Visit note: solar installers' buying group

Their installers fit solar plants in houses. The plant's controller has to know, phase by phase, what the house draws from the grid and what it feeds in. They want a networked three-phase energy meter for the DIN rail that reads the current transformers they already fit (333 mV at rated current).

**Volume and cost:** 100,000 a year; factory cost no more than 30 euros.

**Fit**
- 35 x 7.5 rail to IEC 60715, lips 1 mm thick.
- Three modules, 54 mm at most. The front passes the 46 mm panel window of DIN 43880.
- No more than 105 mm tall over everything, to clear the wiring ducts; 65 mm deep; 150 g.
- Comes off the rail with a small screwdriver and no more than 30 N.

**Wiring**
- From below: three phases and neutral, 1.5 to 4 mm².
- From above: three transformer pairs and three RS-485 wires, 0.25 to 1.5 mm², solid or stranded.
- Wires go in and out without a tool, and a connection stays open by itself while the wire is fitted.
- A 1.5 mm² wire holds against 40 N, a 4 mm² wire against 60 N.

**Electrical**
- Runs on 100 to 240 V, or 3 x 208 to 480 V, 50 or 60 Hz, and uses 6 W at most.
- Survives 4 kV surges; the supply can deliver 6 kA into a fault.
- No earth wire is available. IP20, -20 to +50 °C in a closed panel.

**Use**
- Readings leave by RS-485, Ethernet (RJ45 at the front) or Wi-Fi.
- With the panel closed, the installer must see its state and be able to start Wi-Fi set-up.
- It may hang at the end of the bus or in the middle, so termination is chosen on site.

**Our side:** we assemble electronics and have a tool room with milling and turning, presses and moulding machines. Regular suppliers cover die casting, extrusions, rubber, springs, plating, labels, circuit boards, wound parts and sheet metal.

The designer's answer:

**1. What the wires and the grid ask**

The measured current stays outside, in the transformers. The meter's own input is about 0.02 A at 480 V and 0.1 A at 100 V, so wire gauge and pull size the terminals, not heating. The worst pull is 60 N on one mains wire. The highest steady voltage is 480 V plus a tenth, with a peak of 528 × 1.414 = 747 V. With no earth, plastic and distance must do all the protecting, and Wi-Fi also rules out a metal case.

**2. Thirteen wires in three modules**

Four mains and nine signal wires need a place. All on one edge would take 4 × 11.5 + 9 × 3.5 = 77.5 mm, and there are 50 mm between the side walls. So mains enters below and low voltage above, which also keeps them apart.

Bought terminals at 5 mm pitch fail above: 9 × 5 = 45 mm, plus 6.6 mm for the termination switch, makes 51.6 mm. I make my own poles at 3.5 mm pitch. The mains poles stand at 11.5 mm, which leaves 3.3 mm of plastic between the rooms of their 8 mm wide springs.

**3. Three boards, one above the other**

The boards need about 48.8 × (86.2 + 21.9 + 54.8) = 7,950 mm², but the 53 × 90 footprint offers 4,770. I stack a power board, a small meter board and a front board, 13.6 mm apart. The upright jack ends 0.1 mm below the 58 mm front. A fourth storey would add 15.2 mm and break the 65 mm limit.

Stepped posts on the base carry the upper boards, and ribs in the cover hold all three down. Header and socket take 5.1 + 7.1 = 12.2 mm of the gap, so they stay 1.4 mm short of bottoming and the posts alone set the heights.

**4. A clamp that needs no tool and stays open**

Screws need a tool, and push-in clamps need one for release. A lever needs neither. It swings 85°; its cam presses a looped spring down and passes centre, so the spring itself keeps the lever open. Shut, a pip on a sprung tongue holds it.

The spring stands on its busbar. The busbar's tongue passes through a window in the spring's leg, whose lower edge pulls the wire up against the copper. The clamping force closes in metal, and the plastic doesn't creep under it.

- Signal spring: 0.4 × 2.8 mm; mains spring: 0.5 × 8 mm, both of stainless 301. I estimate peaks of 1,270 and 1,385 MPa, to be tested.
- The leg meets the wire at 50° and the housing props its tip, so a pull should drive the edge in.
- The busbar is tinned copper, 0.7 mm thick, with two solder pins one behind the other to take the lever's moment.

**5. Poles that shut one another**

A closed block would need deep, thin cores, and levers forced over facing pivot stubs. Instead each pole is a tray, open on one side. Spring, busbar and lever go in sideways, and the next housing closes it and brings the second stub; an end plate closes each row. Six-sided pegs, 0.2 mm larger across corners than their round holes, hold the stack. The wide mains springs need room on both sides, so spacers stand between those poles.

Housings are PA6 V0, tough enough for 0.6 mm walls and sprung tongues: a signal tongue strains 1.5 × 0.6 × 0.3 / 4.8² = 1.2 % as the lever passes, and PA6 yields at about 4 %. Levers are PBT-GF30 V0 for stiffness.

**6. Holding the rail**

Three fixed hooks take the lower lip and a slider takes the upper. The recess is 35.3 mm and the lip slot 1.2 mm. A separate steel spring would mean another part to fit, so the acetal slider carries two arms of its own. They taper from 2.1 to 1 mm and bear 21 mm out on posts of the base.

I estimate 3.5 N at rest, 10.6 N as the nose clears the rail and 12.4 N at the full 2 mm lift. The root then sees 6.2 × 21 / (4.4 × 2.1² / 6) = 40 MPa. An untapered arm would see about 66 MPa.

**7. A shell without screws**

Four screws a meter would be 400,000 a year to buy and drive. Four latch arms on the base snap into windows in the cover instead. Closing strains them about 1.5 × 1.1 × 0.65 / 7.1² = 2 %, once. Both halves are PC-ABS V0 with 1.5 mm walls. The nose is 45.0 to 45.2 mm high, for the 46 mm window.

**8. Feeding it from any grid**

A 5 VA mains-frequency transformer alone would use up the 150 g, and it suits only one voltage range. A small switching supply covers 100 to 480 V. A 220 ohm fusible resistor in each phase limits a 4 kV surge to 4,000 / 220 = 18 A and a short to 528 / 220 = 2.4 A, whatever the grid could deliver. The board layout must keep mains 6.3 mm from low voltage.

**9. Talking to the installer through a closed front**

A display costs more than the job needs. Five lights show the state through a clear guide. A spring electrode senses a finger through 1.5 mm of cover and film, so nothing moves. A two-way switch at the top edge sets the bus termination.

**Making, at 100,000 a year**
- Base: injection moulded; slides free the barbs and rail hooks, and blades through the floor form the slider's guide lips.
- Cover: injection moulded; two slides form the latch windows.
- Slider, poles, spacers, end plates, levers, light guide: injection moulded.
- Clamp springs and busbars: stamped and bent in progressive dies; busbars tinned.
- Touch spring: coiled and tinned.
- Overlay: polyester film, laser cut.
- Boards: FR4, four layers, machine placed.
- Bought: jack, switch, headers, sockets, electronic parts.

**Assembly**
1. Fit each spring to its busbar, lay the pair and then the lever in each pole, and stack and close the blocks.
2. Solder blocks, headers, sockets, switch and jack to their boards; press the light guide into the front board.
3. Lay the slider in from behind, 7.2 mm toward the rail, and push it up until its tooth catches.
4. Lay in the power board, then plug on the meter and front boards.
5. Drop in the touch spring and press on the cover.
6. Stick on the overlay; test and calibrate.

**Check against the brief**
- Rail: met at 35 mm, with a 35.3 mm recess and 1.2 mm slot; a rail at the top of its ±0.3 mm tolerance has no play left, so the recess must grow by the base's moulding tolerance, and that fit is to be tested.
- Width 54 mm: met, 53. Panel window 46 mm: met, 45.2 at most.
- Height 105 mm: met; 95 over tool loop and mains levers, 97 with the slider lifted.
- Depth 65 mm: met, 58. Mass 150 g: not shown. The 130 g is an estimate, as the electronic parts aren't in the model; their masses have to be added up.
- Release below 30 N: to be tested; the arms give about 12.4 N at full lift, before friction.
- Wire sizes: met for solid wire, at most 2.4 and 1.5 mm thick; the windows are 3.2 and 1.84 mm wide. Stranded 1.5 mm², up to 1.8 mm thick, has only 0.04 mm to spare, so stranded wire is to be tested; if it catches, the signal spring needs a wider window. Stranded 2.5 mm² won't enter a signal pole.
- Tool-free, stays open: met by the cam, which stops about 5° past centre in both kinds of pole; feel to be tested.
- Pull of 40 and 60 N: missed, and the weakest point. With an estimated 22 N of clamping, friction alone holds 2 × 0.45 × 22 = 20 N in a mains pole; a signal pole manages 3 to 6 N. The edge's bite must supply the rest. That is 40 N in a mains pole and 34 to 37 N in a signal pole, too much to hope for. Friction alone would take 60 / 0.9 = 67 N of clamping in a mains pole and 40 / 0.9 = 44 N in a signal pole. Thicker strip by itself can't give that: the mains spring's peak would rise to about 1,385 × (67 / 22)^(1/3) = 2,000 MPa. So strip, loop, cam and lever have to be worked out anew for both poles, and the model doesn't have that yet. A mains wire that slips out is live, so before release both clamps must grip harder, and hold the thinnest and thickest wires, solid and stranded, in pull tests.
- Supply range, surge, fault, insulation without earth: to be tested; the circuit behind the rectifiers is worked out by hand only.
- 6 W: to be tested; rated 5 W. At 100 V one phase's resistor alone takes 0.1² × 220 = 2.2 W, so the power budget there has to be worked out first.
- IP20: met; the test finger is 12 mm thick, the mains wire mouths are 4.3 mm wide, and live metal starts 6.3 mm behind them.
- -20 to +50 °C: to be tested; about 2 W on average, and up to the rated 5 W, leaves through an unvented shell.
- State, set-up, termination, three outputs, 333 mV inputs: provided for; the circuits are to be tested.
- 30 euros: not costed; parts, tooling and labour must be priced before release. Snap fits, moulded-in slider springs, own terminals and lights instead of a display serve it.

Two more trade-offs: the acetal slider isn't flame-retardant, so it stays behind the base's floor, and a faulty meter is exchanged, not repaired. The first stays open: four moulding slots in that floor lie over the slider, so they must be covered or the base proven in a fire test.

design.py (build123d, millimetres) builds the pieces and their assembly, and ends with product, the parts list, where each made piece names the folder of its shop programs. Its other words: bodies: what moves as one, the first standing still; joins: how the copies of a body hold; joints: a tree, each at 0 in the pose drawn; holds_by: the pair that keeps a setting, or hand, or load; stops: copies that meet at the end of a range; followers: pushed along until they touch; order: each copy with the way it comes from, and how far; show: about six seconds of the product at work; stands: false if it is held, hung or bolted down; mounted: what a wall, door or bench holds; bends: pressed aside as the other moves; limbs: a latch, tab or flap that bends as part of its piece; yearly: how many are made in a year; spec: the ratings, loads, sizes and flows of such a product; tools: tool points with their payload. Part 1 of 2:

FILE: design.py
"""Three-phase network energy meter for the 35 mm DIN rail, three modules wide.

Housing and boards are drawn with x to the right, y up from the rail's middle and z forward from the back.
Terminal pieces are drawn with x along the wire, y up from the board and z across the pole.
"""
from math import copysign, cos, radians, sin, tan
from types import SimpleNamespace

from build123d import *


# Housing
WIDTH, HEIGHT, DEPTH = 53, 90, 58
WALL, DRAFT, PLAY, EDGE_R = 1.5, 0.5, 0.2, 0.5
RAIL_FACE = 5  # floor of the rail recess
SEAM = RAIL_FACE + WALL
SHOULDER = [(31.2, 43.8), (22.6, 48.3), (22.5, DEPTH)]  # y, z; DIN 43880 nose
UPPER_DECK = [(HEIGHT / 2, 19.3), (39.2, 24.3), (31.4, 24.3)]
LOWER_DECK = [(HEIGHT / 2, 23.6), (40.7, 27.5), (31.4, 27.5)]
LATCH_Y, LATCH_W, LATCH_Z, LATCH_H, BARB = 35, 6, 13.4, 2.4, 0.6
RIB = 1.1
RIM_X, RIM_Y = WIDTH / 2 - WALL - PLAY, HEIGHT / 2 - WALL - PLAY
LATCH_X, LATCH_T, LATCH_ROOT_R = RIM_X - PLAY, 1.1, 0.35  # outer face and thickness of the latch arms
POST_YS, SHORT_POST_Y, POST_T, PILOT_H = (15, -19.3), 25.5, 2.4, 6  # stepped posts that guide and carry the boards
POST_STEPS = (19.8, 21.2, 22.7)  # inner edge of a post where it passes each board
FRONT_RIB_YS, METER_RIB_Y, POWER_RIB_YS = (12.5, -16.8), 20, (40.5, -40.5)
MULLION_Z = 17.8  # between the upper blocks the base's wall rises to meet the cover

# Rail foot for the IEC 60715 top-hat rail 35 x 7.5
RECESS, LIP_SLOT, REACH = 35.3, 1.2, 1.6
FOOT_UPPER, FOOT_LOWER = 20.4, -18.3  # inner edges of the feet at the side walls
HOOK_XS, HOOK_W = (-19, 0, 19), 9
SLIDER_W, SLIDER_T, SLIDER_TOP, SLIDER_TRAVEL = 14.4, 2.6, 47.4, 2
SLIDER_Z = RAIL_FACE - LIP_SLOT - SLIDER_T / 2
LOOP_W, LOOP_H, LOOP_BAR = 8, 3.4, 1.2
CATCH_TOP, LOOP_FOOT, SPINE_W, TOOTH_Y, STOP_T = 23, 38.5, 4, 30, 1.7
ARM_Y, ARM_END, ARM_ROOT, ARM_TIP, ARM_H = 36.5, 24, 2.1, 1, 4.4  # spring arms
ARM_POST_X, ARM_POST_D, ARM_PRELOAD = 23, 2.4, 0.8
GUIDES = [(18.3, CATCH_TOP), (40.1, RIM_Y)]  # y spans of the slider's guides
CHANNEL, GUIDE_LIP, GUIDE_LIP_T = SLIDER_W / 2 + PLAY, 1.3, SLIDER_Z - SLIDER_T / 2 - PLAY / 2

# Front
OVERLAY_W, OVERLAY_H, OVERLAY_R, OVERLAY_T = 48, 41, 1.3, 0.25
LIGHT_ROWS, LIGHT_PITCH = [(7.8, 15.6), (7.8, 12.5)], 2.2
RADIO_LIGHT = (11.6, -2.3)
LIGHTS = [(x + side * LIGHT_PITCH / 2, y) for x, y in LIGHT_ROWS for side in (-1, 1)] + [RADIO_LIGHT]
LIGHT_W, LIGHT_H, _ = LIGHT_WINDOW = (1.5, 1.1, 0.2)
GUIDE_PEGS, GUIDE_PEG_D = [(14.5, 14), (5.5, -2.3)], 1.5
TOUCH_AT, TOUCH_D, TOUCH_WIRE, TOUCH_SLEEVE = (11.6, 4), 7, 0.5, 5
JACK_AT, JACK_W, JACK_H, JACK_DEEP, SHIELD_T = (-13.8, -8.9), 16, 16.6, 16.5, 0.2
JACK_WINDOW = (JACK_W + 3 * PLAY, JACK_H + 3 * PLAY, 0.3)
MOUTH_W, MOUTH_H, MOUTH_Y, MOUTH_DEEP, CONTACT_PITCH = 11.9, 6.9, -2.2, 13, 1.02  # IEC 60603-7
JACK_LIGHT_X, JACK_LIGHT_Y, JACK_LIGHT = 5.2, 6.4, (3.2, 1.9, 2)
JACK_PINS = [((n - 3.5) * 1.27, -4 - 2.54 * (n % 2)) for n in range(8)] + [(x, 6.4) for x in (-6.3, -3.8, 3.8, 6.3)]
SHIELD_PINS = [(side * (JACK_W - SHIELD_T) / 2, 1) for side in (-1, 1)]

# Boards and what joins them
BOARD_T, BOARD_W, PIN_HOLE, SHIELD_HOLE = 1.6, 48.8, 1, 1.4
PITCH, PIN, TAIL = 2.54, 0.64, 3
LINK_PINS, HEADER_BAR, HEADER_OUT, SOCKET_H = 8, 5.08, 6, 7.1
BOARD_GAP = 13.6  # set by the posts alone: each socket stands 1.4 clear of its header's bar
LOWER_LINK, UPPER_LINK = (-11.5, 24.3), (12.5, 24.3)
POWER_Z = 9.4
METER_Z = POWER_Z + BOARD_T + BOARD_GAP
FRONT_Z = METER_Z + BOARD_T + BOARD_GAP
POWER_TOP, METER_TOP, FRONT_TOP = (z + BOARD_T for z in (POWER_Z, METER_Z, FRONT_Z))
POWER_SPAN, METER_SPAN, FRONT_SPAN = (-43.1, 43.1), (5.5, 27.4), (-27.4, 27.4)
FRONT_ROOM = DEPTH - WALL - FRONT_TOP
DIP_AT, DIP_BODY, DIP_ROWS = (18.8, 37.8), (6.6, 9.8, 7.4), 7.62
DIP_KEY, DIP_PIVOT, DIP_SWING = (1.6, 4.4, 1.6), (2.5, 5.6), 25
DIP_BAY = (14, 21.8, 43.2)  # left, right and inner edge

# Lever terminals; k scales the face and the lever
SIGNAL = SimpleNamespace(name="Signal", k=1, entry=43.2, inward=-1, slot=2.9, wall=0.6, lever=2.7, paddle=3.1, crest=9.2, crest_r=1,
                         pivot=Vector(6.4, 11.4), cam=(3.45, 3), detent=-90, slot_end=11.2,  # cam: arm and angle; detent: way of its tongue
                         length=15.6, throat=2.1, neck=3.5, pins=(10.5, 14.5), pegs=[(2, 8.8), (13.4, 11.2), (12.5, 1.5)],
                         edge=Vector(2.6, 5.2), strip=0.4, band=2.8, window=1.84, foot=9.6, loop=2.3, barb=2, preload=5)  # spring
MAINS = SimpleNamespace(name="Mains", k=1.25, entry=-44.9, inward=1, slot=4.3, wall=1.1, lever=3.9, paddle=4.5, crest=14, crest_r=5,
                        pivot=Vector(11, 14.25), cam=(5.6, 9), detent=0, slot_end=20.4,
                        length=24, throat=3.1, neck=4.4, pins=(16, 22), pegs=[(4, 11.2), (22.2, 13.6), (19, 2)],
                        edge=Vector(8.05, 6.3), strip=0.5, band=8, window=3.2, foot=11.9, loop=2.8, barb=2.2, preload=3.5)
SIGNAL_PITCH, MAINS_PITCH, PLATE_T, SPACER_T = SIGNAL.slot + SIGNAL.wall, 11.5, 1.5, 3.8
WIDE_WALL = MAINS_PITCH - SPACER_T - MAINS.slot
CT_XS = [-18.8 + n * SIGNAL_PITCH for n in range(6)]
BUS_XS = [6 + n * SIGNAL_PITCH for n in range(3)]
MAINS_XS = [(n - 1.5) * MAINS_PITCH - (PLATE_T - MAINS.wall) / 2 for n in range(4)]
POLE_H = 13.3
POLE_FACE = [(3.8, POLE_H), (0, 9.8), (0, 0)]
POLE_FLOOR, ROOF_PLAY = 0.6, 0.4  # the spring never touches the roof
CORINGS = [((1.2, 1.2), (3.8, 8)), ((6, 11.6), (14.3, 4))]  # of the thick mains walls
BULGE, BULGE_WALL = (5.2, MAINS.length, 0, 11.6), 0.8  # the outer mains walls step out round the wide spring
WIRE_DIP, FUNNEL = 12, [(2, 0), (3.5, 0.7), (10, 1.1)]  # slope of the wire; distance ahead of the clamp and flare
PIVOT_D, PIVOT_L, HUB_R, OPEN_ANGLE = 2, 1, 1.85, 85
HEEL_R, HEEL_ANGLE, CAM_NOSE = 2.7, -42, 0.8
LEVER_TIP = -2.2
LEVER_SEAT, SEAT_DROP = Vector(1, 11.9), Vector(0, -0.6)
PIP_R, PIP_H, DIMPLE_D = 1, 0.4, 1.5  # detent of the shut lever
DETENT_L, DETENT_W, DETENT_SLIT, DETENT_GIVE = 4.8, 1.7, 0.4, 0.35  # the tongue that carries the pip
PADDLE = [(LEVER_TIP, 12), (0.6, 11.3), (1.3, 11.3), (2.8, 12.7), (2.8, POLE_H), (0, POLE_H), (LEVER_TIP, 13)]
BAR_T, BAR_TIP, BAR_PIN, PIN_STAGGER, TERMINAL_HOLE = 0.7, 0.6, 1, 0.9, 1.4
BITE_ANGLE, WINDOW_END, SPRING_SWING = 50, 8, 16  # degrees: leg to wire, window into the knee, travel about the loop
KNEE_RATIO, TONGUE_PLAY, LOOP_PEG_D = 5, 0.3, 2.6  # the knee's outer radius is in thicknesses
STACK_PEG_D, LEAD_IN = 1.4, 0.25
CRUSH = 0.2  # six-sided pegs are so much larger across their corners than their round holes

SIDES = (-1, 1)
ON_FLOOR = (Align.CENTER, Align.CENTER, Align.MIN)
FROM_EDGE = (Align.CENTER, Align.MIN)


def corners(x0, x1, y0, y1):
    (x0, x1), (y0, y1) = sorted((x0, x1)), sorted((y0, y1))
    return [(x0, y0), (x1, y0), (x1, y1), (x0, y1)]


def shifted(points, at):
    return [(x + at[0], y + at[1]) for x, y in points]


def sized(t, points):
    return [Vector(p) * t.k for p in points]


def polar(radius, angle):
    return Vector(radius, 0).rotate(Axis.Z, angle)


def from_pivot(t, radius, angle):
    return t.pivot + polar(radius * t.k, angle)


def from_edge(t, points):
    """Places in a pole, given from the spring's clamping edge with x along the wire."""
    return [t.edge + Vector(p).rotate(Axis.Z, -WIRE_DIP) for p in points]


def under_bar(t, x, drop=0):
    return Vector(x, t.edge.Y - (x - t.edge.X) * tan(radians(WIRE_DIP)) - drop / cos(radians(WIRE_DIP)))


def terminal_pins(t, x):
    return [(x + t.inward * side * PIN_STAGGER, t.entry + t.inward * pin) for side, pin in zip(SIDES, t.pins)]


def link_pins(at=(0, 0)):
    return shifted([((n - (LINK_PINS - 1) / 2) * PITCH, side * PITCH / 2) for n in range(LINK_PINS) for side in SIDES], at)


def dip_pins(at=(0, 0)):
    return shifted(corners(-PITCH / 2, PITCH / 2, -DIP_ROWS / 2, DIP_ROWS / 2), at)


def cover_form(inset):
    """The stepped form of the cover: its outside, or with an inset its hollow."""
    upper = [(HEIGHT / 2, 0), *UPPER_DECK, *SHOULDER]
    lower = [(-y, z) for y, z in [(HEIGHT / 2, 0), *LOWER_DECK, *SHOULDER]]
    with BuildPart() as form:
        with BuildSketch(Plane.YZ):
            Polygon(*upper, *reversed(lower), align=None)
            if inset:
                offset(amount=-inset, kind=Kind.INTERSECTION)
        extrude(amount=WIDTH, both=True)
        with BuildSketch(Plane.XY.offset(SEAM)):
            Rectangle(WIDTH - 2 * inset, HEIGHT - 2 * inset)
        extrude(amount=DEPTH, taper=DRAFT, mode=Mode.INTERSECT)
        if not inset:
            fillet(form.edges().filter_by(lambda e: e.center().Z > SEAM + 1 and not e.is_interior), EDGE_R)
    return form.part


def bay(t, first, last):
    """Left, right and inner edge of the cover's opening for a terminal block."""
    ends = first - t.inward * (t.slot / 2 + t.wall + DETENT_GIVE), last + t.inward * (t.slot / 2 + PLATE_T + PLAY)
    return *sorted(ends), t.entry + t.inward * t.length


BAYS = [bay(SIGNAL, CT_XS[-1], CT_XS[0]), bay(SIGNAL, BUS_XS[-1], BUS_XS[0]), bay(MAINS, MAINS_XS[0], MAINS_XS[-1]), DIP_BAY]
MULLION = BAYS[0][1], BAYS[1][0]


def cover_bays():
    """The rooms that the terminal blocks and the bus switch take out of the cover, open to the seam."""
    with BuildPart() as bays:
        for left, right, inner in BAYS:
            top = POWER_TOP + POLE_H * (SIGNAL if inner > 0 else MAINS).k + PLAY / 2
            with BuildSketch(Plane.XY.offset(top)):
                Polygon(*corners(left, right, inner, copysign(HEIGHT / 2 + 1, inner)), align=None)
            extrude(amount=RAIL_FACE - top, taper=-DRAFT)
    return bays.part


def make_cover():
    with BuildPart() as ribs:  # they keep the boards on their seats
        for z, ys in ((FRONT_TOP, FRONT_RIB_YS), (METER_TOP, [METER_RIB_Y]), (POWER_TOP, POWER_RIB_YS)):
            with BuildSketch(Plane.XY.offset(z)):
                for side in SIDES:
                    for y in ys:
                        Polygon(*corners(side * POST_STEPS[2], side * WIDTH / 2, y - RIB / 2, y + RIB / 2), align=None)
            extrude(amount=DEPTH - z, taper=-DRAFT)
        with BuildSketch(Plane.XY.offset(MULLION_Z)):  # web under the strip between the upper blocks
            Polygon(*corners(MULLION[0] + 2 * PLAY, MULLION[1] - 2 * PLAY, FRONT_SPAN[1] + 3 * PLAY, HEIGHT / 2), align=None)
        extrude(amount=DEPTH - MULLION_Z, taper=-DRAFT)
        add(cover_form(WALL / 2), mode=Mode.INTERSECT)
    with BuildPart() as cover:
        add(cover_form(0))
        add(cover_form(WALL), mode=Mode.SUBTRACT)
        add(ribs.part)
        add(cover_bays(), mode=Mode.SUBTRACT)
        with BuildSketch(Plane.XY.offset(MULLION_Z)):
            Polygon(*corners(*MULLION, 0, HEIGHT), align=None)
        extrude(amount=-MULLION_Z, mode=Mode.SUBTRACT)
        with BuildSketch(Plane.YZ):  # latch windows
            with Locations(*[(side * LATCH_Y, LATCH_Z) for side in SIDES]):
                Rectangle(LATCH_W, LATCH_H, align=FROM_EDGE)
        extrude(amount=WIDTH, both=True, mode=Mode.SUBTRACT)
        with BuildSketch(Plane.XY.offset(DEPTH)):  # recess for the overlay
            RectangleRounded(OVERLAY_W + 2 * PLAY, OVERLAY_H + 2 * PLAY, OVERLAY_R + PLAY)
        extrude(amount=-OVERLAY_T, mode=Mode.SUBTRACT)
        with BuildSketch(Plane.XY.offset(DEPTH - WALL / 2)) as openings:  # for the jack and the lights, with a lead-in behind
            with Locations(JACK_AT):
                RectangleRounded(*JACK_WINDOW)
            with Locations(*LIGHT_ROWS):
                Rectangle(LIGHT_PITCH + LIGHT_W + 2 * PLAY, LIGHT_H + 2 * PLAY)
            with Locations(RADIO_LIGHT):
                Rectangle(LIGHT_W + 2 * PLAY, LIGHT_H + 2 * PLAY)
        extrude(amount=WALL / 2, mode=Mode.SUBTRACT)
        extrude(openings.sketch, amount=-WALL / 2, taper=-30, mode=Mode.SUBTRACT)
    return cover.part


def guide_lips(root):
    """Outline of the four lips behind the slider, and of the windows through which they are moulded."""
    with BuildSketch() as lips:
        for side in SIDES:
            for y0, y1 in GUIDES:
                Polygon(*corners(side * (CHANNEL + root), side * (CHANNEL - GUIDE_LIP), y0 + PLAY, y1 - PLAY), align=None)
    return lips.sketch


def make_base():
    back = Plane.XY.offset(RAIL_FACE)
    with BuildPart() as base:
        with BuildSketch(back):  # floor
            RectangleRounded(WIDTH, HEIGHT, EDGE_R)
        extrude(amount=WALL)
        for y0, y1 in ((FOOT_UPPER, HEIGHT / 2), (-HEIGHT / 2, FOOT_LOWER)):  # feet, cored from the back
            with BuildSketch(back):
                with Locations((0, y0)):
                    RectangleRounded(WIDTH, y1 - y0, EDGE_R, align=FROM_EDGE)
            extrude(amount=-RAIL_FACE, taper=DRAFT)
            with BuildSketch(back):
                with Locations((0, y0 + WALL)):
                    RectangleRounded(WIDTH - 2 * WALL, y1 - y0 - 2 * WALL, EDGE_R, align=FROM_EDGE)
            extrude(amount=-RAIL_FACE, taper=-DRAFT, mode=Mode.SUBTRACT)
        with BuildSketch(back):  # channel of the slider
            Polygon(*corners(-CHANNEL, CHANNEL, 0, HEIGHT), align=None)
        extrude(amount=-RAIL_FACE, taper=-DRAFT, mode=Mode.SUBTRACT)
        with BuildSketch(back):  # lands for the rail's lower edge, ribs, guide walls, stops and spring posts
            for x in HOOK_XS:
                Polygon(*corners(x - HOOK_W / 2, x + HOOK_W / 2, -RECESS / 2, FOOT_LOWER - 1), align=None)
                Polygon(*corners(x - RIB / 2, x + RIB / 2, FOOT_LOWER, 1 - HEIGHT / 2), align=None)
            for side in SIDES:
                for y0, y1 in GUIDES:
                    Polygon(*corners(side * CHANNEL, side * (CHANNEL + WALL), y0, y1 + 1), align=None)
                stop = CATCH_TOP + SLIDER_TRAVEL
                Polygon(*corners(side * (SPINE_W / 2 + 1), side * CHANNEL, stop, stop + STOP_T), align=None)
                Polygon(*corners(side * CHANNEL, side * (CHANNEL + WALL), CATCH_TOP, stop + STOP_T), align=None)
                y = ARM_Y + ARM_POST_D / 2 - ARM_PRELOAD
                with Locations((side * ARM_POST_X, y)):
                    Circle(ARM_POST_D / 2)
                Polygon(*corners(side * ARM_POST_X, side * (RIM_X + 1), y, y + ARM_POST_D / 2), align=None)
        extrude(amount=-RAIL_FACE, taper=DRAFT)
        with BuildSketch(back):  # runners under the slider, land for the rail's upper edge, catch for the slider's tooth
            for y0, y1 in GUIDES:
                for side in SIDES:
                    Polygon(*corners(side * LOOP_W / 2, side * (LOOP_W / 2 + RIB), y0, y1), align=None)
            Polygon(*corners(-LOOP_W / 2 - RIB, LOOP_W / 2 + RIB, RECESS / 2, RECESS / 2 + WALL), align=None)
            Polygon(*corners(-1.5, 1.5, TOOTH_Y - WALL, TOOTH_Y), align=None)
        extrude(amount=PLAY / 2 - LIP_SLOT)
        with BuildSketch(*[Plane.YZ.offset(x) for x in HOOK_XS]):  # fixed hooks
            root, tip, face = -RECESS / 2 - 0.5, REACH - RECESS / 2, RAIL_FACE - LIP_SLOT
            Polygon((root, 0.8), (tip, 2.2), (tip, face - 0.4), (tip - 0.4, face), (root, face), align=None)
        extrude(amount=HOOK_W / 2 - PLAY, both=True)
        with BuildSketch(Plane.XY.offset(SEAM)):  # rim: it centres the cover and carries the power board
            RectangleRounded(2 * RIM_X, 2 * RIM_Y, EDGE_R)
            Rectangle(2 * (RIM_X - RIB), 2 * (RIM_Y - RIB), mode=Mode.SUBTRACT)
            with Locations(*[(0, side * LATCH_Y) for side in SIDES]):
                Rectangle(WIDTH, LATCH_W + 2, mode=Mode.SUBTRACT)
            for x, half in ((0, CHANNEL + 1), (DIP_AT[0], DIP_BODY[0] / 2)):  # clear of the slider's guides and the switch's pins
                Polygon(*corners(x - half, x + half, 0, HEIGHT), align=None, mode=Mode.SUBTRACT)
        extrude(amount=POWER_Z - SEAM)
        with BuildSketch(Plane.XY.offset(SEAM)):  # sills that shut the cover's bays behind the terminals
            for left, right, inner in BAYS:
                Polygon(*corners(left, right, copysign(RIM_Y - PLAY / 4, inner), copysign(HEIGHT / 2, inner)), align=None)
        extrude(amount=POWER_TOP - SEAM, taper=DRAFT)
        with BuildSketch(Plane.XY.offset(SEAM)):
            Polygon(*corners(MULLION[0] - PLAY / 2, MULLION[1] + PLAY / 2, RIM_Y - PLAY / 4, HEIGHT / 2), align=None)
        extrude(amount=MULLION_Z - SEAM, taper=DRAFT)
        with BuildSketch():  # lips behind the slider
            add(guide_lips(1))
        extrude(amount=GUIDE_LIP_T)
        with BuildSketch(back):
            add(guide_lips(0))
        extrude(amount=WALL, mode=Mode.SUBTRACT)
        with BuildPart(mode=Mode.PRIVATE) as one_side:
            arm_w, catch, top = LATCH_W - 2 * PLAY, LATCH_Z + PLAY, LATCH_Z + LATCH_H - PLAY
            with BuildSketch(Plane.XY.offset(SEAM)):  # latch arms
                with Locations(*[(LATCH_X - LATCH_T / 2, side * LATCH_Y) for side in SIDES]):
                    Rectangle(LATCH_T, arm_w)
            extrude(amount=top - SEAM, taper=DRAFT)
            with BuildSketch(*[Plane.XZ.offset(side * LATCH_Y) for side in SIDES]):  # barbs
                root, tip = LATCH_X - LATCH_T / 2, RIM_X + PLAY + BARB
                Polygon((root, catch), (tip, catch), (tip, catch + 0.5), (LATCH_X, top), (root, top), align=None)
            extrude(amount=arm_w / 2 - PLAY / 2, both=True)
            for inner, z in zip(POST_STEPS, (METER_Z, FRONT_Z, FRONT_Z + PILOT_H)):
                with BuildSketch(Plane.XY.offset(SEAM)):
                    for y in POST_YS:
                        Polygon(*corners(inner, RIM_X, y - POST_T / 2, y + POST_T / 2), align=None)
                extrude(amount=z - SEAM, taper=DRAFT)
            with BuildSketch(Plane.XY.offset(SEAM)):
                Polygon(*corners(POST_STEPS[2], RIM_X, SHORT_POST_Y - POST_T / 2, SHORT_POST_Y + POST_T / 2), align=None)
            extrude(amount=METER_Z - SEAM, taper=DRAFT)
        add(one_side.part)
        mirror(one_side.part, Plane.YZ)
        fillet([base.edges().sort_by_distance((x, y, SEAM))[0] for x, y in corners(-LATCH_X, LATCH_X, -LATCH_Y, LATCH_Y)], LATCH_ROOT_R)
    return base.part


def make_slider():
    tip, face = RECESS / 2 - REACH, SLIDER_T / 2
    with BuildPart() as slider:
        with BuildSketch():  # catch, spine and tool loop
            Polygon(*corners(-SLIDER_W / 2, SLIDER_W / 2, tip, CATCH_TOP), align=None)
            Polygon(*corners(-SPINE_W / 2, SPINE_W / 2, CATCH_TOP, LOOP_FOOT), align=None)
            with Locations((0, LOOP_FOOT)):
                RectangleRounded(SLIDER_W, SLIDER_TOP - LOOP_FOOT, 0.3, align=FROM_EDGE)
            with Locations((0, SLIDER_TOP - LOOP_BAR - LOOP_H / 2)):
                RectangleRounded(LOOP_W, LOOP_H, 0.3, mode=Mode.SUBTRACT)
        extrude(amount=face, both=True)
        with BuildSketch(Plane.YZ):  # ramp that rides over the rail's lip
            Polygon((tip, -face), (tip + REACH, -face), (tip, face - 0.5), align=None)
        extrude(amount=SLIDER_W, both=True, mode=Mode.SUBTRACT)
        with BuildSketch(Plane.YZ):  # tooth that keeps the slider in the base
            Polygon((TOOTH_Y, face), (TOOTH_Y + 2.5, face), (TOOTH_Y + 0.6, face + 0.6), (TOOTH_Y, face + 0.6), align=None)
        extrude(amount=1.5, both=True)
        with BuildSketch():  # tapered spring arms
            root = SPINE_W / 2 - PLAY
            Polygon((root, ARM_Y - ARM_ROOT), (ARM_END, ARM_Y - ARM_TIP), (ARM_END, ARM_Y), (root, ARM_Y), align=None)
            mirror(about=Plane.YZ)
        extrude(amount=ARM_H / 2, both=True, taper=DRAFT)
    return slider.part


def make_overlay():
    with BuildPart() as overlay:
        with BuildSketch():
            RectangleRounded(OVERLAY_W, OVERLAY_H, OVERLAY_R)
            with Locations(JACK_AT):
                RectangleRounded(*JACK_WINDOW, mode=Mode.SUBTRACT)
            with Locations(*LIGHTS):
                RectangleRounded(*LIGHT_WINDOW, mode=Mode.SUBTRACT)
        extrude(amount=OVERLAY_T)
    return overlay.part


def make_light_guide():
    """Five pipes, two legs and a sleeve for the touch spring on a web that lies behind the cover's front"""
    web = Plane.XY.offset(FRONT_ROOM - WALL)
    with BuildPart() as guide:
        with BuildSketch(web) as plate:
            Polygon(*corners(3.8, 17, -4, 17.2), align=None)
            fillet(plate.vertices(), 1.5)
        extrude(amount=WALL - PLAY)
        with BuildSketch(web):
            with Locations(TOUCH_AT):
                Circle(TOUCH_D / 2 + PLAY + RIB)
        extrude(amount=-TOUCH_SLEEVE, taper=DRAFT)
        with BuildSketch(web.offset(-TOUCH_SLEEVE)):
            with Locations(TOUCH_AT):
                Circle(TOUCH_D / 2 + PLAY)
        extrude(amount=TOUCH_SLEEVE + WALL, taper=-DRAFT, mode=Mode.SUBTRACT)
        with BuildSketch(web.offset(WALL - PLAY)):
            with Locations(*LIGHTS):
                RectangleRounded(*LIGHT_WINDOW)
        extrude(amount=WALL - OVERLAY_T)
        with BuildSketch(web):
            with Locations(*LIGHTS):
                Circle(0.7)
        extrude(amount=WALL + 1.2 - FRONT_ROOM, taper=DRAFT)
        with BuildSketch(web):
            with Locations(*GUIDE_PEGS):
                Circle(1.25)
        extrude(amount=WALL - FRONT_ROOM, taper=DRAFT)
        with BuildSketch():
            with Locations(*GUIDE_PEGS):
                RegularPolygon((GUIDE_PEG_D + CRUSH) / 2, 6)
        extrude(amount=-BOARD_T)
    return guide.part


def make_touch_spring():
    """Electrode of the touch field, from the front board to the cover"""
    with BuildPart() as spring:
        Cylinder(TOUCH_D / 2, FRONT_ROOM, align=ON_FLOOR)
        Cylinder(TOUCH_D / 2 - TOUCH_WIRE, FRONT_ROOM, align=ON_FLOOR, mode=Mode.SUBTRACT)
    return spring.part


def spring_path(t):
    """Outer face of the clamp spring from its clamping edge, x along the wire: the centres of loop and knee, the lengths of back and leg."""
    centre, knee_r = Vector(t.foot, BAR_T + t.loop), KNEE_RATIO * t.strip
    crown = centre + polar(t.loop, 90 + WIRE_DIP)
    rise = (crown + polar(knee_r, 90 + BITE_ANGLE)).rotate(Axis.Z, -WIRE_DIP).Y - knee_r
    leg = rise / sin(radians(BITE_ANGLE - WIRE_DIP))
    hub = polar(leg, BITE_ANGLE) - polar(knee_r, 90 + BITE_ANGLE)
    knee = hub + polar(knee_r, 90 + WIRE_DIP)
    return SimpleNamespace(centre=centre, crown=crown, hub=hub, knee=knee, knee_r=knee_r, leg=leg, back=(crown - knee).length)


def spring_room(t):
    """The room for spring and busbar. Its front wall follows the leg's tip, and props it when the wire is pulled"""
    path, play = spring_path(t), Vector(-PLAY / 2, 0)
    swung = [path.centre - (polar(t.barb + PLAY, BITE_ANGLE) + path.centre).rotate(Axis.Z, angle) for angle in (SPRING_SWING, -1)]
    low, high, tongue, neck, crown = from_edge(t, [*swung, play - (BAR_TIP, 0), (t.neck, 0), path.crown])
    back, roof = crown.X + t.loop - play.X, crown.Y + ROOF_PLAY
    with BuildPart() as room:
        with BuildSketch(Plane.XY.offset(t.slot / 2)) as outline:
            Polygon(low + (low - high) * (POLE_FLOOR - low.Y) / (low - high).Y, (neck.X, POLE_FLOOR), neck, under_bar(t, back), (back, roof),
                    (t.edge.X + 1, roof), tongue + (0, 2 * BAR_T), tongue, high, align=None)
        extrude(amount=-t.slot - pocket_depth(t), taper=DRAFT)
        if pocket_depth(t):
            extrude(outline.sketch, amount=pocket_depth(t), taper=DRAFT)
    return room.part


def pocket_depth(t):
    return (t.band + PLAY - t.slot) / 2 if t.band > t.slot else 0


def pole_chamber(t):
    """The room in a pole for lever, spring, busbar and wire."""
    stop, above = from_pivot(t, HEEL_R + PLAY, HEEL_ANGLE - OPEN_ANGLE), POLE_H * t.k + 1
    back = from_edge(t, [spring_path(t).crown])[0].Y
    half_slot = (BAR_T + PLAY) / 2
    with BuildPart() as chamber:
        add(spring_room(t))
        with BuildSketch(Plane.XY.offset(-t.slot / 2)):
            # seat and open stop of the lever, wire funnel and slots of the solder pins
            Polygon(LEVER_SEAT * t.k, t.pivot + SEAT_DROP * t.k, t.pivot, stop, (stop.X, back), (t.slot_end, back), (t.slot_end, above), (0, above), align=None)
            with Locations(t.pivot):
                Circle(HUB_R * t.k + PLAY)
            Polygon(*from_edge(t, [(1, -t.throat), (1, 0), *[(-x, y) for x, y in FUNNEL], *[(-x, -t.throat - y) for x, y in reversed(FUNNEL)]]), align=None)
            for x in t.pins:
                Polygon((x - half_slot, -1), (x + half_slot, -1), under_bar(t, x + half_slot, -PLAY), under_bar(t, x - half_slot - BAR_T, -PLAY),
                        under_bar(t, x - half_slot, BAR_T - PLAY), align=None)
        extrude(amount=t.slot, taper=-DRAFT)
        with BuildSketch(Plane.XY.offset(-t.window / 2)):  # room for the wire's end, beside a ledge under the busbar
            Polygon(*[under_bar(t, x, -y) for x, y in corners(t.edge.X + 1, t.pins[0], -t.throat, PLAY)], align=None)
        extrude(amount=(t.slot + t.window) / 2, taper=-DRAFT)
    return chamber.part


def stacking_slab(t, rear, face, pegs=True):
    """A slice of a block with pegs on its face, and holes in its rear for the pegs of the slice before it."""
    with BuildPart() as slab:
        with BuildSketch(Plane.XY.offset(face)):
            Polygon((t.length, 0), (t.length, POLE_H * t.k), *sized(t, POLE_FACE), align=None)
        extrude(amount=rear - face, taper=DRAFT)
        with Locations(*[(*peg, rear) for peg in t.pegs]):
            Cylinder(STACK_PEG_D * t.k / 2, face - rear - pegs * PLATE_T, align=ON_FLOOR, mode=Mode.SUBTRACT)
        if pegs:
            with BuildSketch(Plane.XY.offset(face)):
                with Locations(*t.pegs):
                    RegularPolygon((STACK_PEG_D * t.k + CRUSH) / 2, 6)
            extrude(amount=PLATE_T)
            chamfer(slab.edges().group_by(Axis.Z)[-1], LEAD_IN)
    return slab.part


def pivot_stub(t, z, way):
    """Each wall beside a lever has a stub of its pivot"""
    with BuildPart() as stub:
        with BuildSketch(Plane.XY.offset(z)):
            with Locations(t.pivot):
                Circle(PIVOT_D * t.k / 2)
        extrude(amount=way * PIVOT_L * t.k)
        chamfer(stub.edges().sort_by(Axis((0, 0, 0), (0, 0, way)))[-1], LEAD_IN)
    return stub.part


def bulge(z, to):
    with BuildPart() as step:
        with BuildSketch(Plane.XY.offset(z)):
            Polygon(*corners(*BULGE), align=None)
            offset(amount=-PLAY / 4)
            with Locations(*MAINS.pegs):
                Circle(STACK_PEG_D * MAINS.k / 2, mode=Mode.SUBTRACT)
        extrude(amount=to - z)
    return step.part


def corings(z, depth):
    with BuildPart() as pockets:
        with BuildSketch(Plane.XY.offset(z)):
            for at, size in CORINGS:
                with Locations(at):
                    RectangleRounded(*size, EDGE_R, align=Align.MIN)
        extrude(amount=depth, taper=-DRAFT)
    return pockets.part


def detent_plane(t):
    """On the pole's wall under the pip, with x toward the root of its tongue."""
    return Plane(t.pivot + (HUB_R * t.k + PIP_R, 0, -t.slot / 2), polar(1, t.detent))


def make_pole(t, first=False):
    """One pole's housing, open toward +z, where its neighbour shuts it. The first of a block has no stub on its rear."""
    wall = WIDE_WALL if t is MAINS and not first else t.wall
    side = -t.slot / 2
    rear, floor = side - wall, side - pocket_depth(t)
    with BuildPart() as pole:
        add(stacking_slab(t, rear, t.slot / 2))
        if t is MAINS and first:
            add(bulge(rear, floor - BULGE_WALL))
        elif t is MAINS:
            add(corings(side - t.wall, -wall), mode=Mode.SUBTRACT)
        elif not first:
            add(pivot_stub(t, rear, -1))
        add(pole_chamber(t), mode=Mode.SUBTRACT)
        add(pivot_stub(t, side, 1))
        with BuildPart() as peg:  # in the spring's loop
            radius = LOOP_PEG_D * t.k / 2
            with Locations(from_edge(t, [spring_path(t).centre])[0] + (t.loop - t.strip - PLAY - radius, 0, floor)):
                Cone(radius, radius - PLAY / 2, t.slot / 2 - PLAY - floor, align=ON_FLOOR)
            chamfer(peg.edges().sort_by(Axis.Z)[-1], LEAD_IN)
        with BuildSketch(detent_plane(t)):  # a slit frees the pip's tongue from the wall
            for half, mode in ((DETENT_W / 2 + DETENT_SLIT, Mode.ADD), (DETENT_W / 2, Mode.SUBTRACT)):
                Polygon(*corners(-half, DETENT_L * t.k, -half, half), align=None, mode=mode)
        extrude(amount=-t.wall, mode=Mode.SUBTRACT)
        with BuildPart():
            with Locations(detent_plane(t).offset(PIP_H - PIP_R)):
                Sphere(PIP_R)
            split(bisect_by=Plane.XY.offset(side))
    return pole.part


def make_spacer(t):
    with BuildPart() as spacer:
        add(stacking_slab(t, 0, SPACER_T))
        add([corings(PLATE_T, SPACER_T - PLATE_T), Pos(Z=-t.slot / 2) * spring_room(t)], mode=Mode.SUBTRACT)
        add(pivot_stub(t, 0, -1))
    return spacer.part


def make_end_plate(t):
    with BuildPart() as plate:
        add(stacking_slab(t, 0, PLATE_T, pegs=False))
        if t is MAINS:
            add(bulge(PLATE_T, pocket_depth(t) + BULGE_WALL))
            add(Pos(Z=-t.slot / 2) * spring_room(t), mode=Mode.SUBTRACT)
        add(pivot_stub(t, 0, -1))
    return plate.part


def make_lever(t):
    """The pole's pip keeps it shut; its tail presses the spring down, and passes centre before the heel meets its stop."""
    k, cam, crest = t.k, t.pivot + polar(*t.cam), Vector(t.crest, POLE_H * t.k)
    flank, tail = (cam + polar(CAM_NOSE * k, angle) for angle in (-60, 65))
    with BuildPart() as lever:
        with BuildSketch() as section:
            Polygon(t.pivot, from_pivot(t, HEEL_R, HEEL_ANGLE), flank, tail, crest, *sized(t, [(2, POLE_H), (1, 12.5), LEVER_SEAT]),
                    t.pivot + SEAT_DROP * k, align=None)
            fillet(section.vertices().sort_by_distance(crest)[0], t.crest_r)
            with Locations(t.pivot):
                Circle(HUB_R * k)
            with Locations(cam):
                Circle(CAM_NOSE * k)
        extrude(amount=t.lever / 2, both=True)
        with Locations(t.pivot):
            Hole((PIVOT_D * k + PLAY) / 2)
        with Locations(detent_plane(t)):  # dimple for the pip
            Cylinder(DIMPLE_D / 2, PIP_H + PLAY / 2, align=ON_FLOOR, mode=Mode.SUBTRACT)
        if t is SIGNAL:  # room for the next pole's tongue
            with BuildSketch(Plane.XY.offset(t.slot / 2)):
                Polygon(*[t.pivot + p for p in ((HUB_R, -3), (5, -3), (5, 2), (0.4, 2), (HUB_R, 0.7))], align=None)
            extrude(amount=-DETENT_GIVE, mode=Mode.SUBTRACT)
        with BuildPart():  # paddle
            with BuildSketch() as profile:
                Polygon(*sized(t, PADDLE), align=None)
                fillet(profile.vertices().group_by(Axis.X)[0], 0.4 * k)
            extrude(amount=t.paddle / 2, both=True)
            with BuildSketch(Plane.XZ):
                with Locations((LEVER_TIP * k, 0)):
                    RectangleRounded(t.length, t.paddle, 0.3 * t.paddle, align=(Align.MIN, Align.CENTER))
            extrude(amount=-2 * POLE_H, mode=Mode.INTERSECT)
    return lever.part


def make_clamp_spring(t):
    """Looped spring that pinches busbar and wire between its toe and its window. The leg slants, so that a pull drives its edge in"""
    path = spring_path(t)
    with BuildPart() as spring:
        with BuildSketch():
            with BuildLine():
                loop = JernArc((t.foot, BAR_T), (1, 0), t.loop, 180 + WIRE_DIP)
                back = Line(loop @ 1, path.knee)
                knee = JernArc(back @ 1, back % 1, path.knee_r, BITE_ANGLE - WIRE_DIP)
                PolarLine(knee @ 1, path.leg + t.barb, 180 + BITE_ANGLE)
                offset(amount=t.strip, side=Side.LEFT)
            make_face()
        extrude(amount=t.band / 2, both=True)
        with BuildSketch():  # window, from the clamping edge up into the knee
            Polygon(*[polar(side, BITE_ANGLE - 90) for side in SIDES], path.hub, path.hub + polar(2 * path.knee_r, 90 + BITE_ANGLE - WINDOW_END), align=None)
        extrude(amount=t.window / 2, both=True, mode=Mode.SUBTRACT)
        for start, width in ((t.neck, t.band), (PLAY, t.window - TONGUE_PLAY)):  # foot, and its toe through the window
            with BuildSketch():
                Polygon(*corners(start, t.foot, BAR_T, BAR_T + t.strip), align=None)
            extrude(amount=width / 2, both=True)
    return spring.part


def make_busbar(t):
    """A tongue through the spring's window, and a bar that forks into two solder pins, one behind the other"""
    with BuildPart() as busbar:
        for start, width in ((-BAR_TIP, t.window - TONGUE_PLAY), (t.neck, t.band)):
            with BuildSketch():
                Polygon(*from_edge(t, corners(start, bar_fold(t, t.pins[0]) - BAR_T, 0, BAR_T)), align=None)
            extrude(amount=width / 2, both=True)
        for side, x in zip(SIDES, t.pins):
            with BuildSketch(Plane.XY.offset(side * PIN_STAGGER)):
                with BuildLine():
                    FilletPolyline(*from_edge(t, [(t.neck, 0)]), under_bar(t, x - BAR_T / 2), (x - BAR_T / 2, -TAIL), radius=BAR_T)
                    offset(amount=BAR_T, side=Side.LEFT)
                make_face()
            extrude(amount=BAR_PIN / 2, both=True)
    return busbar.part


def bar_fold(t, x):
    """How far behind the clamping edge the bend of the pin at x begins."""
    return (under_bar(t, x - BAR_T / 2) - t.edge).length - BAR_T * tan(radians(45 - WIRE_DIP / 2))


def make_board(span, level, holes, notches=()):
    """A bare board, notched for the tapering posts of the base"""
    taper = ((POWER_Z, METER_Z, FRONT_Z)[level] - SEAM) * tan(radians(DRAFT))
    posts = [(POST_STEPS[level] + taper - 2 * PLAY, y, POST_T + 2 * (PLAY - taper)) for y in POST_YS if y > span[0]]
    with BuildPart() as board:
        with BuildSketch() as outline:
            Polygon(*corners(-BOARD_W / 2, BOARD_W / 2, *span), align=None)
            for inner, y, width in [*posts, *notches]:
                for side in SIDES:
                    Polygon(*corners(side * inner, side * WIDTH, y - width / 2, y + width / 2), align=None, mode=Mode.SUBTRACT)
            fillet(outline.vertices(), 0.5)
            for diameter, places in holes:
                with Locations(*places):
                    Circle(diameter / 2, mode=Mode.SUBTRACT)
        extrude(amount=BOARD_T)
    return board.part


def make_power_board():
    pins = [pin for t, xs in ((SIGNAL, CT_XS + BUS_XS), (MAINS, MAINS_XS)) for x in xs for pin in terminal_pins(t, x)]
    notches = [(POST_STEPS[2] - 2 * PLAY, SHORT_POST_Y, POST_T + 2 * PLAY), *[(POST_STEPS[2], side * LATCH_Y, LATCH_W + 1) for side in SIDES]]
    return make_board(POWER_SPAN, 0, [(TERMINAL_HOLE, pins), (PIN_HOLE, link_pins(LOWER_LINK) + dip_pins(DIP_AT))], notches)


def make_meter_board():
    return make_board(METER_SPAN, 1, [(PIN_HOLE, link_pins(LOWER_LINK) + link_pins(UPPER_LINK))])


def make_front_board():
    holes = [(PIN_HOLE, link_pins(UPPER_LINK) + shifted(JACK_PINS, JACK_AT)), (SHIELD_HOLE, shifted(SHIELD_PINS, JACK_AT)),
             (GUIDE_PEG_D, GUIDE_PEGS)]
    return make_board(FRONT_SPAN, 2, holes, [(POST_STEPS[2] - 3 * PLAY, METER_RIB_Y, RIB + 5 * PLAY)])


def make_header():
    with BuildPart() as header:
        Box(LINK_PINS * PITCH, 2 * PITCH, HEADER_BAR, align=ON_FLOOR)
        with Locations(*[(x, y, -TAIL) for x, y in link_pins()]):
            Box(PIN, PIN, TAIL + HEADER_BAR + HEADER_OUT, align=ON_FLOOR)
    return header.part


def make_socket():
    with BuildPart() as socket:
        Box(LINK_PINS * PITCH, 2 * PITCH, SOCKET_H, align=ON_FLOOR)
        with Locations(*link_pins()):
            Box(PIN, PIN, HEADER_OUT + 0.5, align=ON_FLOOR, mode=Mode.SUBTRACT)
            with Locations((0, 0, SOCKET_H)):
                Box(PIN, PIN, TAIL, align=ON_FLOOR)
    return socket.part


def make_jack_shield():
    with BuildPart() as shield:
        with BuildSketch():
            RectangleRounded(JACK_W, JACK_H, 0.3)
        extrude(amount=JACK_DEEP)
        Box(JACK_W - 2 * SHIELD_T, JACK_H - 2 * SHIELD_T, JACK_DEEP - SHIELD_T, align=ON_FLOOR, mode=Mode.SUBTRACT)
        with BuildSketch(Plane.XY.offset(JACK_DEEP)):  # mouth, lights, latch and the slits beside the earthing tabs
            for width, y0, y1 in ((13, MOUTH_Y - 0.3, 5.3), (13.9, 5.3, 7.5), (5, 7.5, 8.1), (13.9, -0.7, -0.3), (13.9, 2, 2.4)):
                Polygon(*corners(-width / 2, width / 2, y0, y1), align=None)
        extrude(amount=-SHIELD_T, mode=Mode.SUBTRACT)
        with BuildSketch(Plane.XZ.offset(-0.85)):  # earthing tabs, folded into the mouth
            x, z = MOUTH_W / 2, JACK_DEEP - SHIELD_T
            Polygon((x - SHIELD_T, z - 6), (x, z - 6), (x, z), (x + 1, z), (x + 1, JACK_DEEP), (x - SHIELD_T, JACK_DEEP), align=None)
            mirror(about=Plane.YZ)
        extrude(amount=1.15, both=True)
        with Locations(*[(x, y, -TAIL) for x, y in SHIELD_PINS]):
            Box(SHIELD_T, SHIELD_HOLE - 0.3, TAIL, align=ON_FLOOR)
    return shield.part


def make_jack_contacts():
    with BuildPart() as contacts:
        with BuildSketch(*[Plane.YZ.offset((n - 3.5) * CONTACT_PITCH) for n in range(8)]):
            floor = JACK_DEEP - MOUTH_DEEP
            Polygon((MOUTH_Y + 3, floor), (MOUTH_Y + 3.4, floor), (MOUTH_Y + 0.4, JACK_DEEP - 2.5), (MOUTH_Y, JACK_DEEP - 2.5), align=None)
        extrude(amount=0.22, both=True)
        with Locations((0, MOUTH_Y + 3.2, floor - 1)):
            Box(8 * CONTACT_PITCH, 0.4, 1, align=ON_FLOOR)
    return contacts.part


def make_jack_body():
    with BuildPart() as body:
        Box(JACK_W - 2 * SHIELD_T, JACK_H - 2 * SHIELD_T, JACK_DEEP - SHIELD_T, align=ON_FLOOR)
        with BuildSketch(Plane.XY.offset(JACK_DEEP)):  # mouth with the stepped latch slot
            with Locations((0, MOUTH_Y)):
                for width, height in ((MOUTH_W, MOUTH_H), (6.3, 8.5), (4.1, 10.1)):
                    Rectangle(width, height, align=FROM_EDGE)
        extrude(amount=-MOUTH_DEEP, mode=Mode.SUBTRACT)
        with Locations(*[(side * JACK_LIGHT_X, JACK_LIGHT_Y, JACK_DEEP - JACK_LIGHT[2]) for side in SIDES]):
            Box(*JACK_LIGHT, align=ON_FLOOR, mode=Mode.SUBTRACT)
        add(make_jack_contacts(), mode=Mode.SUBTRACT)
        with Locations(*[(x, y, -TAIL) for x, y in JACK_PINS]):
            Box(PIN, PIN, TAIL, align=ON_FLOOR)
    return body.part


def make_jack_light():
    with BuildPart() as light:
        Box(*JACK_LIGHT, align=ON_FLOOR)
    return light.part


def make_switch_body():
    with BuildPart() as body:
        Box(*DIP_BODY, align=ON_FLOOR)
        with Locations(*[(side * PITCH / 2, DIP_PIVOT[0] - DIP_KEY[2] / 2, 3) for side in SIDES]):
            Box(DIP_KEY[0] + 0.1, DIP_KEY[1], 3.5, align=(Align.CENTER, Align.MIN, Align.MIN), mode=Mode.SUBTRACT)
        with Locations(*[(x, y, -TAIL) for x, y in dip_pins()]):
            Box(PIN, PIN, TAIL, align=ON_FLOOR)
    return body.part


def make_switch_key():
    width, length, thickness = DIP_KEY
    with BuildPart() as key:
        with BuildSketch(Plane.YZ):
            Circle(thickness / 2)
            RectangleRounded(length, thickness, 0.4, align=(Align.MIN, Align.CENTER))
        extrude(amount=width / 2, both=True)
    return key.part


METER = Location((0, 0, 48), (90, 0, 0))  # upright, as it hangs on its rail


def on_meter(at, z):
    return METER * Pos(*at, z)


def on_pole(t, x, across=0):
    return METER * Plane((x, t.entry, POWER_TOP), (0, t.inward, 0), (t.inward, 0, 0)).location * Pos(0, 0, across)


def spring_seat(t):
    return Pos(t.edge) * Rot(Z=-WIRE_DIP)


def on_switch(side):
    return on_meter(DIP_AT, POWER_TOP) * Pos(side * PITCH / 2, *DIP_PIVOT)

if __name__ == "__main__":
    signal_places, mains_places = [on_pole(SIGNAL, x) for x in CT_XS + BUS_XS], [on_pole(MAINS, x) for x in MAINS_XS]
    signal_end_pole, signal_pole, mains_pole, spacer = make_pole(SIGNAL, first=True), make_pole(SIGNAL), make_pole(MAINS), make_spacer(MAINS)
    signal_plate, mains_plate = make_end_plate(SIGNAL), make_end_plate(MAINS)
    signal_lever, mains_lever = make_lever(SIGNAL), make_lever(MAINS)
    signal_spring, mains_spring = make_clamp_spring(SIGNAL), make_clamp_spring(MAINS)
    signal_busbar, mains_busbar = make_busbar(SIGNAL), make_busbar(MAINS)
    header, socket, key, jack_light = make_header(), make_socket(), make_switch_key(), make_jack_light()
    jack = on_meter(JACK_AT, FRONT_TOP)
    assembly = Compound(children=[
        METER * make_base(),  # Base-1
        METER * make_cover(),  # Cover-1
        METER * Pos(Z=SLIDER_Z) * make_slider(),  # Rail slider-1
        METER * Pos(Z=DEPTH - OVERLAY_T) * make_overlay(),  # Overlay-1
        METER * Pos(Z=FRONT_TOP) * make_light_guide(),  # Light guide-1
        on_meter(TOUCH_AT, FRONT_TOP) * make_touch_spring(),  # Touch spring-1
        METER * Pos(Z=POWER_Z) * make_power_board(),  # Power board-1
        METER * Pos(Z=METER_Z) * make_meter_board(),  # Meter board-1
        METER * Pos(Z=FRONT_Z) * make_front_board(),  # Front board-1
        *[on_pole(SIGNAL, xs[-1]) * signal_end_pole for xs in (CT_XS, BUS_XS)],  # Signal end pole
        *[on_pole(SIGNAL, x) * signal_pole for x in CT_XS[:-1] + BUS_XS[:-1]],  # Signal pole
        *[place * signal_lever for place in signal_places],  # Signal lever
        *[place * spring_seat(SIGNAL) * signal_spring for place in signal_places],  # Signal spring
        *[place * signal_busbar for place in signal_places],  # Signal busbar
        *[on_pole(SIGNAL, xs[0], SIGNAL.slot / 2) * signal_plate for xs in (CT_XS, BUS_XS)],  # Signal end plate
        mains_places[0] * make_pole(MAINS, first=True),  # Mains end pole-1
        *[place * mains_pole for place in mains_places[1:]],  # Mains pole
        *[place * mains_lever for place in mains_places],  # Mains lever
        *[place * spring_seat(MAINS) * mains_spring for place in mains_places],  # Mains spring
        *[place * mains_busbar for place in mains_places],  # Mains busbar
        *[on_pole(MAINS, x, MAINS.slot / 2) * spacer for x in MAINS_XS[:-1]],  # Mains spacer
        on_pole(MAINS, MAINS_XS[-1], MAINS.slot / 2) * mains_plate,  # Mains end plate-1
        on_meter(LOWER_LINK, POWER_TOP) * header,  # Header-1
        on_meter(UPPER_LINK, METER_TOP) * header,  # Header-2
        on_meter(LOWER_LINK, METER_Z - SOCKET_H) * socket,  # Header socket-1
        on_meter(UPPER_LINK, FRONT_Z - SOCKET_H) * socket,  # Header socket-2
        jack * make_jack_body(),  # Jack body-1
        jack * make_jack_shield(),  # Jack shield-1
        jack * make_jack_contacts(),  # Jack contacts-1
        jack * Pos(-JACK_LIGHT_X, JACK_LIGHT_Y, JACK_DEEP - JACK_LIGHT[2]) * jack_light,  # Jack green light-1
        jack * Pos(JACK_LIGHT_X, JACK_LIGHT_Y, JACK_DEEP - JACK_LIGHT[2]) * jack_light,  # Jack yellow light-1
        on_meter(DIP_AT, POWER_TOP) * make_switch_body(),  # Bus switch-1
        *[on_switch(side) * key for side in SIDES],  # Bus switch key
    ])

FORWARD, BACKWARD = [0, -1, 0], [0, 1, 0]
JACK = "RJ45 jack, upright, shielded, with 10/100 magnetics and two LEDs"
SWITCH = "piano DIP switch, 2-way, 24 V 25 mA"
JACK_COPIES = ["Jack body-1", "Jack shield-1", "Jack contacts-1", "Jack green light-1", "Jack yellow light-1"]
# Housings of each block, in the order in which they are stacked
BLOCKS = {"CT block": (SIGNAL, ["Signal end pole-1"] + [f"Signal pole-{n}" for n in range(5, 0, -1)] + ["Signal end plate-1"]),
          "bus block": (SIGNAL, ["Signal end pole-2", "Signal pole-7", "Signal pole-6", "Signal end plate-2"]),
          "mains block": (MAINS, ["Mains end pole-1"] + [f"Mains {part}-{n}" for n in (1, 2, 3) for part in ("spacer", "pole")] + ["Mains end plate-1"])}
CLAMPS = {pole: SimpleNamespace(t=t, joint=f"{t.name.lower()} lever {n}", detent=f"{t.name.lower()} detent {n}", x=x,
                                pivot=list((on_pole(t, x) * Pos(t.pivot)).position),
                                lever=f"{t.name} lever-{n}", spring=f"{t.name} spring-{n}", busbar=f"{t.name} busbar-{n}")
          for t, xs, poles in ((SIGNAL, CT_XS + BUS_XS, BLOCKS["CT block"][1][-2::-1] + BLOCKS["bus block"][1][-2::-1]),
                               (MAINS, MAINS_XS, BLOCKS["mains block"][1][::2]))
          for n, (x, pole) in enumerate(zip(xs, poles), 1)}
ARMS = {"left arm": -1, "right arm": 1}


def put(copies, way, travel):
    return {"put": copies, "from": way, "travel": travel}


def stacking(t, housings):
    """Each pole takes its spring on its busbar, then its lever, and is shut by the next housing."""
    steps, way = [], [t.inward, 0, 0]
    for housing in housings:
        steps.append(put([housing], way, 6) if steps else {"put": [housing]})
        if c := CLAMPS.get(housing):
            steps += [{"group": f"clamp of {c.joint}", "steps": [{"put": [c.busbar]}, put([c.spring], [0, -tan(radians(WIRE_DIP)), -t.inward], 18)]},
                      put([f"@clamp of {c.joint}"], way, 8), put([c.lever], way, 8)]
    return steps


def detent_limb(pole, c):
    """The tongue of a pole's wall that gives way as the lever passes its pip."""
    t, half = c.t, (DETENT_W + DETENT_SLIT) / 2
    root = Plane(on_pole(t, c.x) * detent_plane(t).location * Pos(DETENT_L * t.k, 0, -t.wall / 2))
    ends = [detent_plane(t).from_local_coords(p) for p in ((-half, -half, -t.wall - PLAY), (DETENT_L * t.k, half, PIP_H + PLAY))]
    return {"name": c.detent, "of": pole, "at": list(root.origin), "axis": list(-root.y_dir), "range": [0, 3.8 / t.k],
            "box": [list(map(pick, *ends)) for pick in (min, max)]}


def made(name, material, finish, **more):
    return {name: {"folder": name.lower().replace(" ", "_"), "material": material, "finish": finish, **more}}


HOUSING_GREY, POLE_GREY, ORANGE = "#dcdadb plastic", "#a3a1a0 plastic", "#ff7420 plastic"
product = {
    "name": "DIN rail smart energy meter",
    "yearly": 100000,
    "pieces": {
        **made("Base", "PC-ABS V0", HOUSING_GREY),
        **made("Cover", "PC-ABS V0", HOUSING_GREY),
        **made("Rail slider", "acetal (POM)", "#454142 plastic"),
        **made("Overlay", "polyester film", "#5f5e61 plastic"),
        **made("Light guide", "PC", "frosted clear"),
        **made("Touch spring", "spring steel", "tin"),
        **made("Power board", "FR4", "green plastic"),
        **made("Meter board", "FR4", "green plastic"),
        **made("Front board", "FR4", "green plastic"),
        **made("Signal pole", "PA6 V0", POLE_GREY),
        **made("Signal end pole", "PA6 V0", POLE_GREY),
        **made("Signal end plate", "PA6 V0", POLE_GREY),
        **made("Signal lever", "PBT-GF30 V0", ORANGE),
        **made("Signal spring", "stainless spring steel 301", "stainless steel", flexible=True),  # both springs are of 1.4310 +C1700, tempered in bulk after forming
        **made("Signal busbar", "copper ETP", "tin"),  # both busbars are of hard strip, R290
        **made("Mains end pole", "PA6 V0", POLE_GREY),
        **made("Mains pole", "PA6 V0", POLE_GREY),
        **made("Mains spacer", "PA6 V0", POLE_GREY),
        **made("Mains end plate", "PA6 V0", POLE_GREY),
        **made("Mains lever", "PBT-GF30 V0", ORANGE),
        **made("Mains spring", "stainless spring steel 301", "stainless steel", flexible=True),
        **made("Mains busbar", "copper ETP", "tin"),
        "Header": {"bought": "board stacking header 2x8, 2.54 mm pitch, 3 A, double bar", "material": "PBT and brass", "finish": "black plastic", "grams": 1.4},
        "Header socket": {"bought": "board stacking socket 2x8, 2.54 mm pitch, 3 A", "material": "PBT and bronze", "finish": "black plastic", "grams": 1.2},
        "Jack body": {"bought": JACK, "material": "PBT", "finish": "black plastic", "grams": 4},
        "Jack shield": {"bought": JACK, "material": "brass", "finish": "nickel", "grams": 2},
        "Jack contacts": {"bought": JACK, "material": "phosphor bronze", "finish": "gold", "grams": 0.2},
        "Jack green light": {"bought": JACK, "material": "epoxy", "finish": "#2f7d4a plastic", "grams": 0.02},
        "Jack yellow light": {"bought": JACK, "material": "epoxy", "finish": "#b0a02c plastic", "grams": 0.02},
        "Bus switch": {"bought": SWITCH, "material": "PBT", "finish": "#7a2026 plastic", "grams": 0.7},
        "Bus switch key": {"bought": SWITCH, "material": "PBT", "finish": "white plastic", "grams": 0.02},
    },
    "bodies": {"housing": ["Base-1"], "slider": ["Rail slider-1"], **{c.joint: [c.lever] for c in CLAMPS.values()},
               **{f"key {n}": [f"Bus switch key-{n}"] for n in (1, 2)}},
    "joins": [  # the headers plug into their sockets; posts and cover ribs hold each board
        ["Cover-1", "Base-1", "snap"], ["Rail slider-1", "Base-1", "snap"], ["Overlay-1", "Cover-1", "glue"], ["Light guide-1", "Front board-1", "press"],
        *[[a, b, "press"] for _, housings in BLOCKS.values() for a, b in zip(housings, housings[1:])],
        *[[c.busbar, "Power board-1", "solder"] for c in CLAMPS.values()],
        *[[part, "Power board-1", "solder"] for part in ("Header-1", "Bus switch-1")],
        *[[part, "Meter board-1", "solder"] for part in ("Header socket-1", "Header-2")],
        *[[part, "Front board-1", "solder"] for part in ("Header socket-2", "Jack body-1", "Jack shield-1")],
    ],
    "joints": [
        {"name": "latch", "type": "slide", "on": "housing", "moves": "slider", "at": list(on_meter((0, TOOTH_Y), SLIDER_Z).position),
         "axis": [0, 0, 1], "range": [0, SLIDER_TRAVEL]},
        # the spring holds a lever open, past centre; shut, the pole's sprung pip lies in its dimple
        *[{"name": c.joint, "type": "hinge", "on": "housing", "moves": c.joint, "at": c.pivot, "axis": [-c.t.inward, 0, 0],
           "range": [0, OPEN_ANGLE], "holds_by": [c.spring, c.lever]} for c in CLAMPS.values()],
        *[{"name": f"key {n}", "type": "hinge", "on": "housing", "moves": f"key {n}", "at": list(on_switch(side).position), "axis": [-1, 0, 0],
           "range": [0, DIP_SWING], "holds_by": ["Bus switch-1", f"Bus switch key-{n}"]} for n, side in enumerate(SIDES, 1)],
    ],
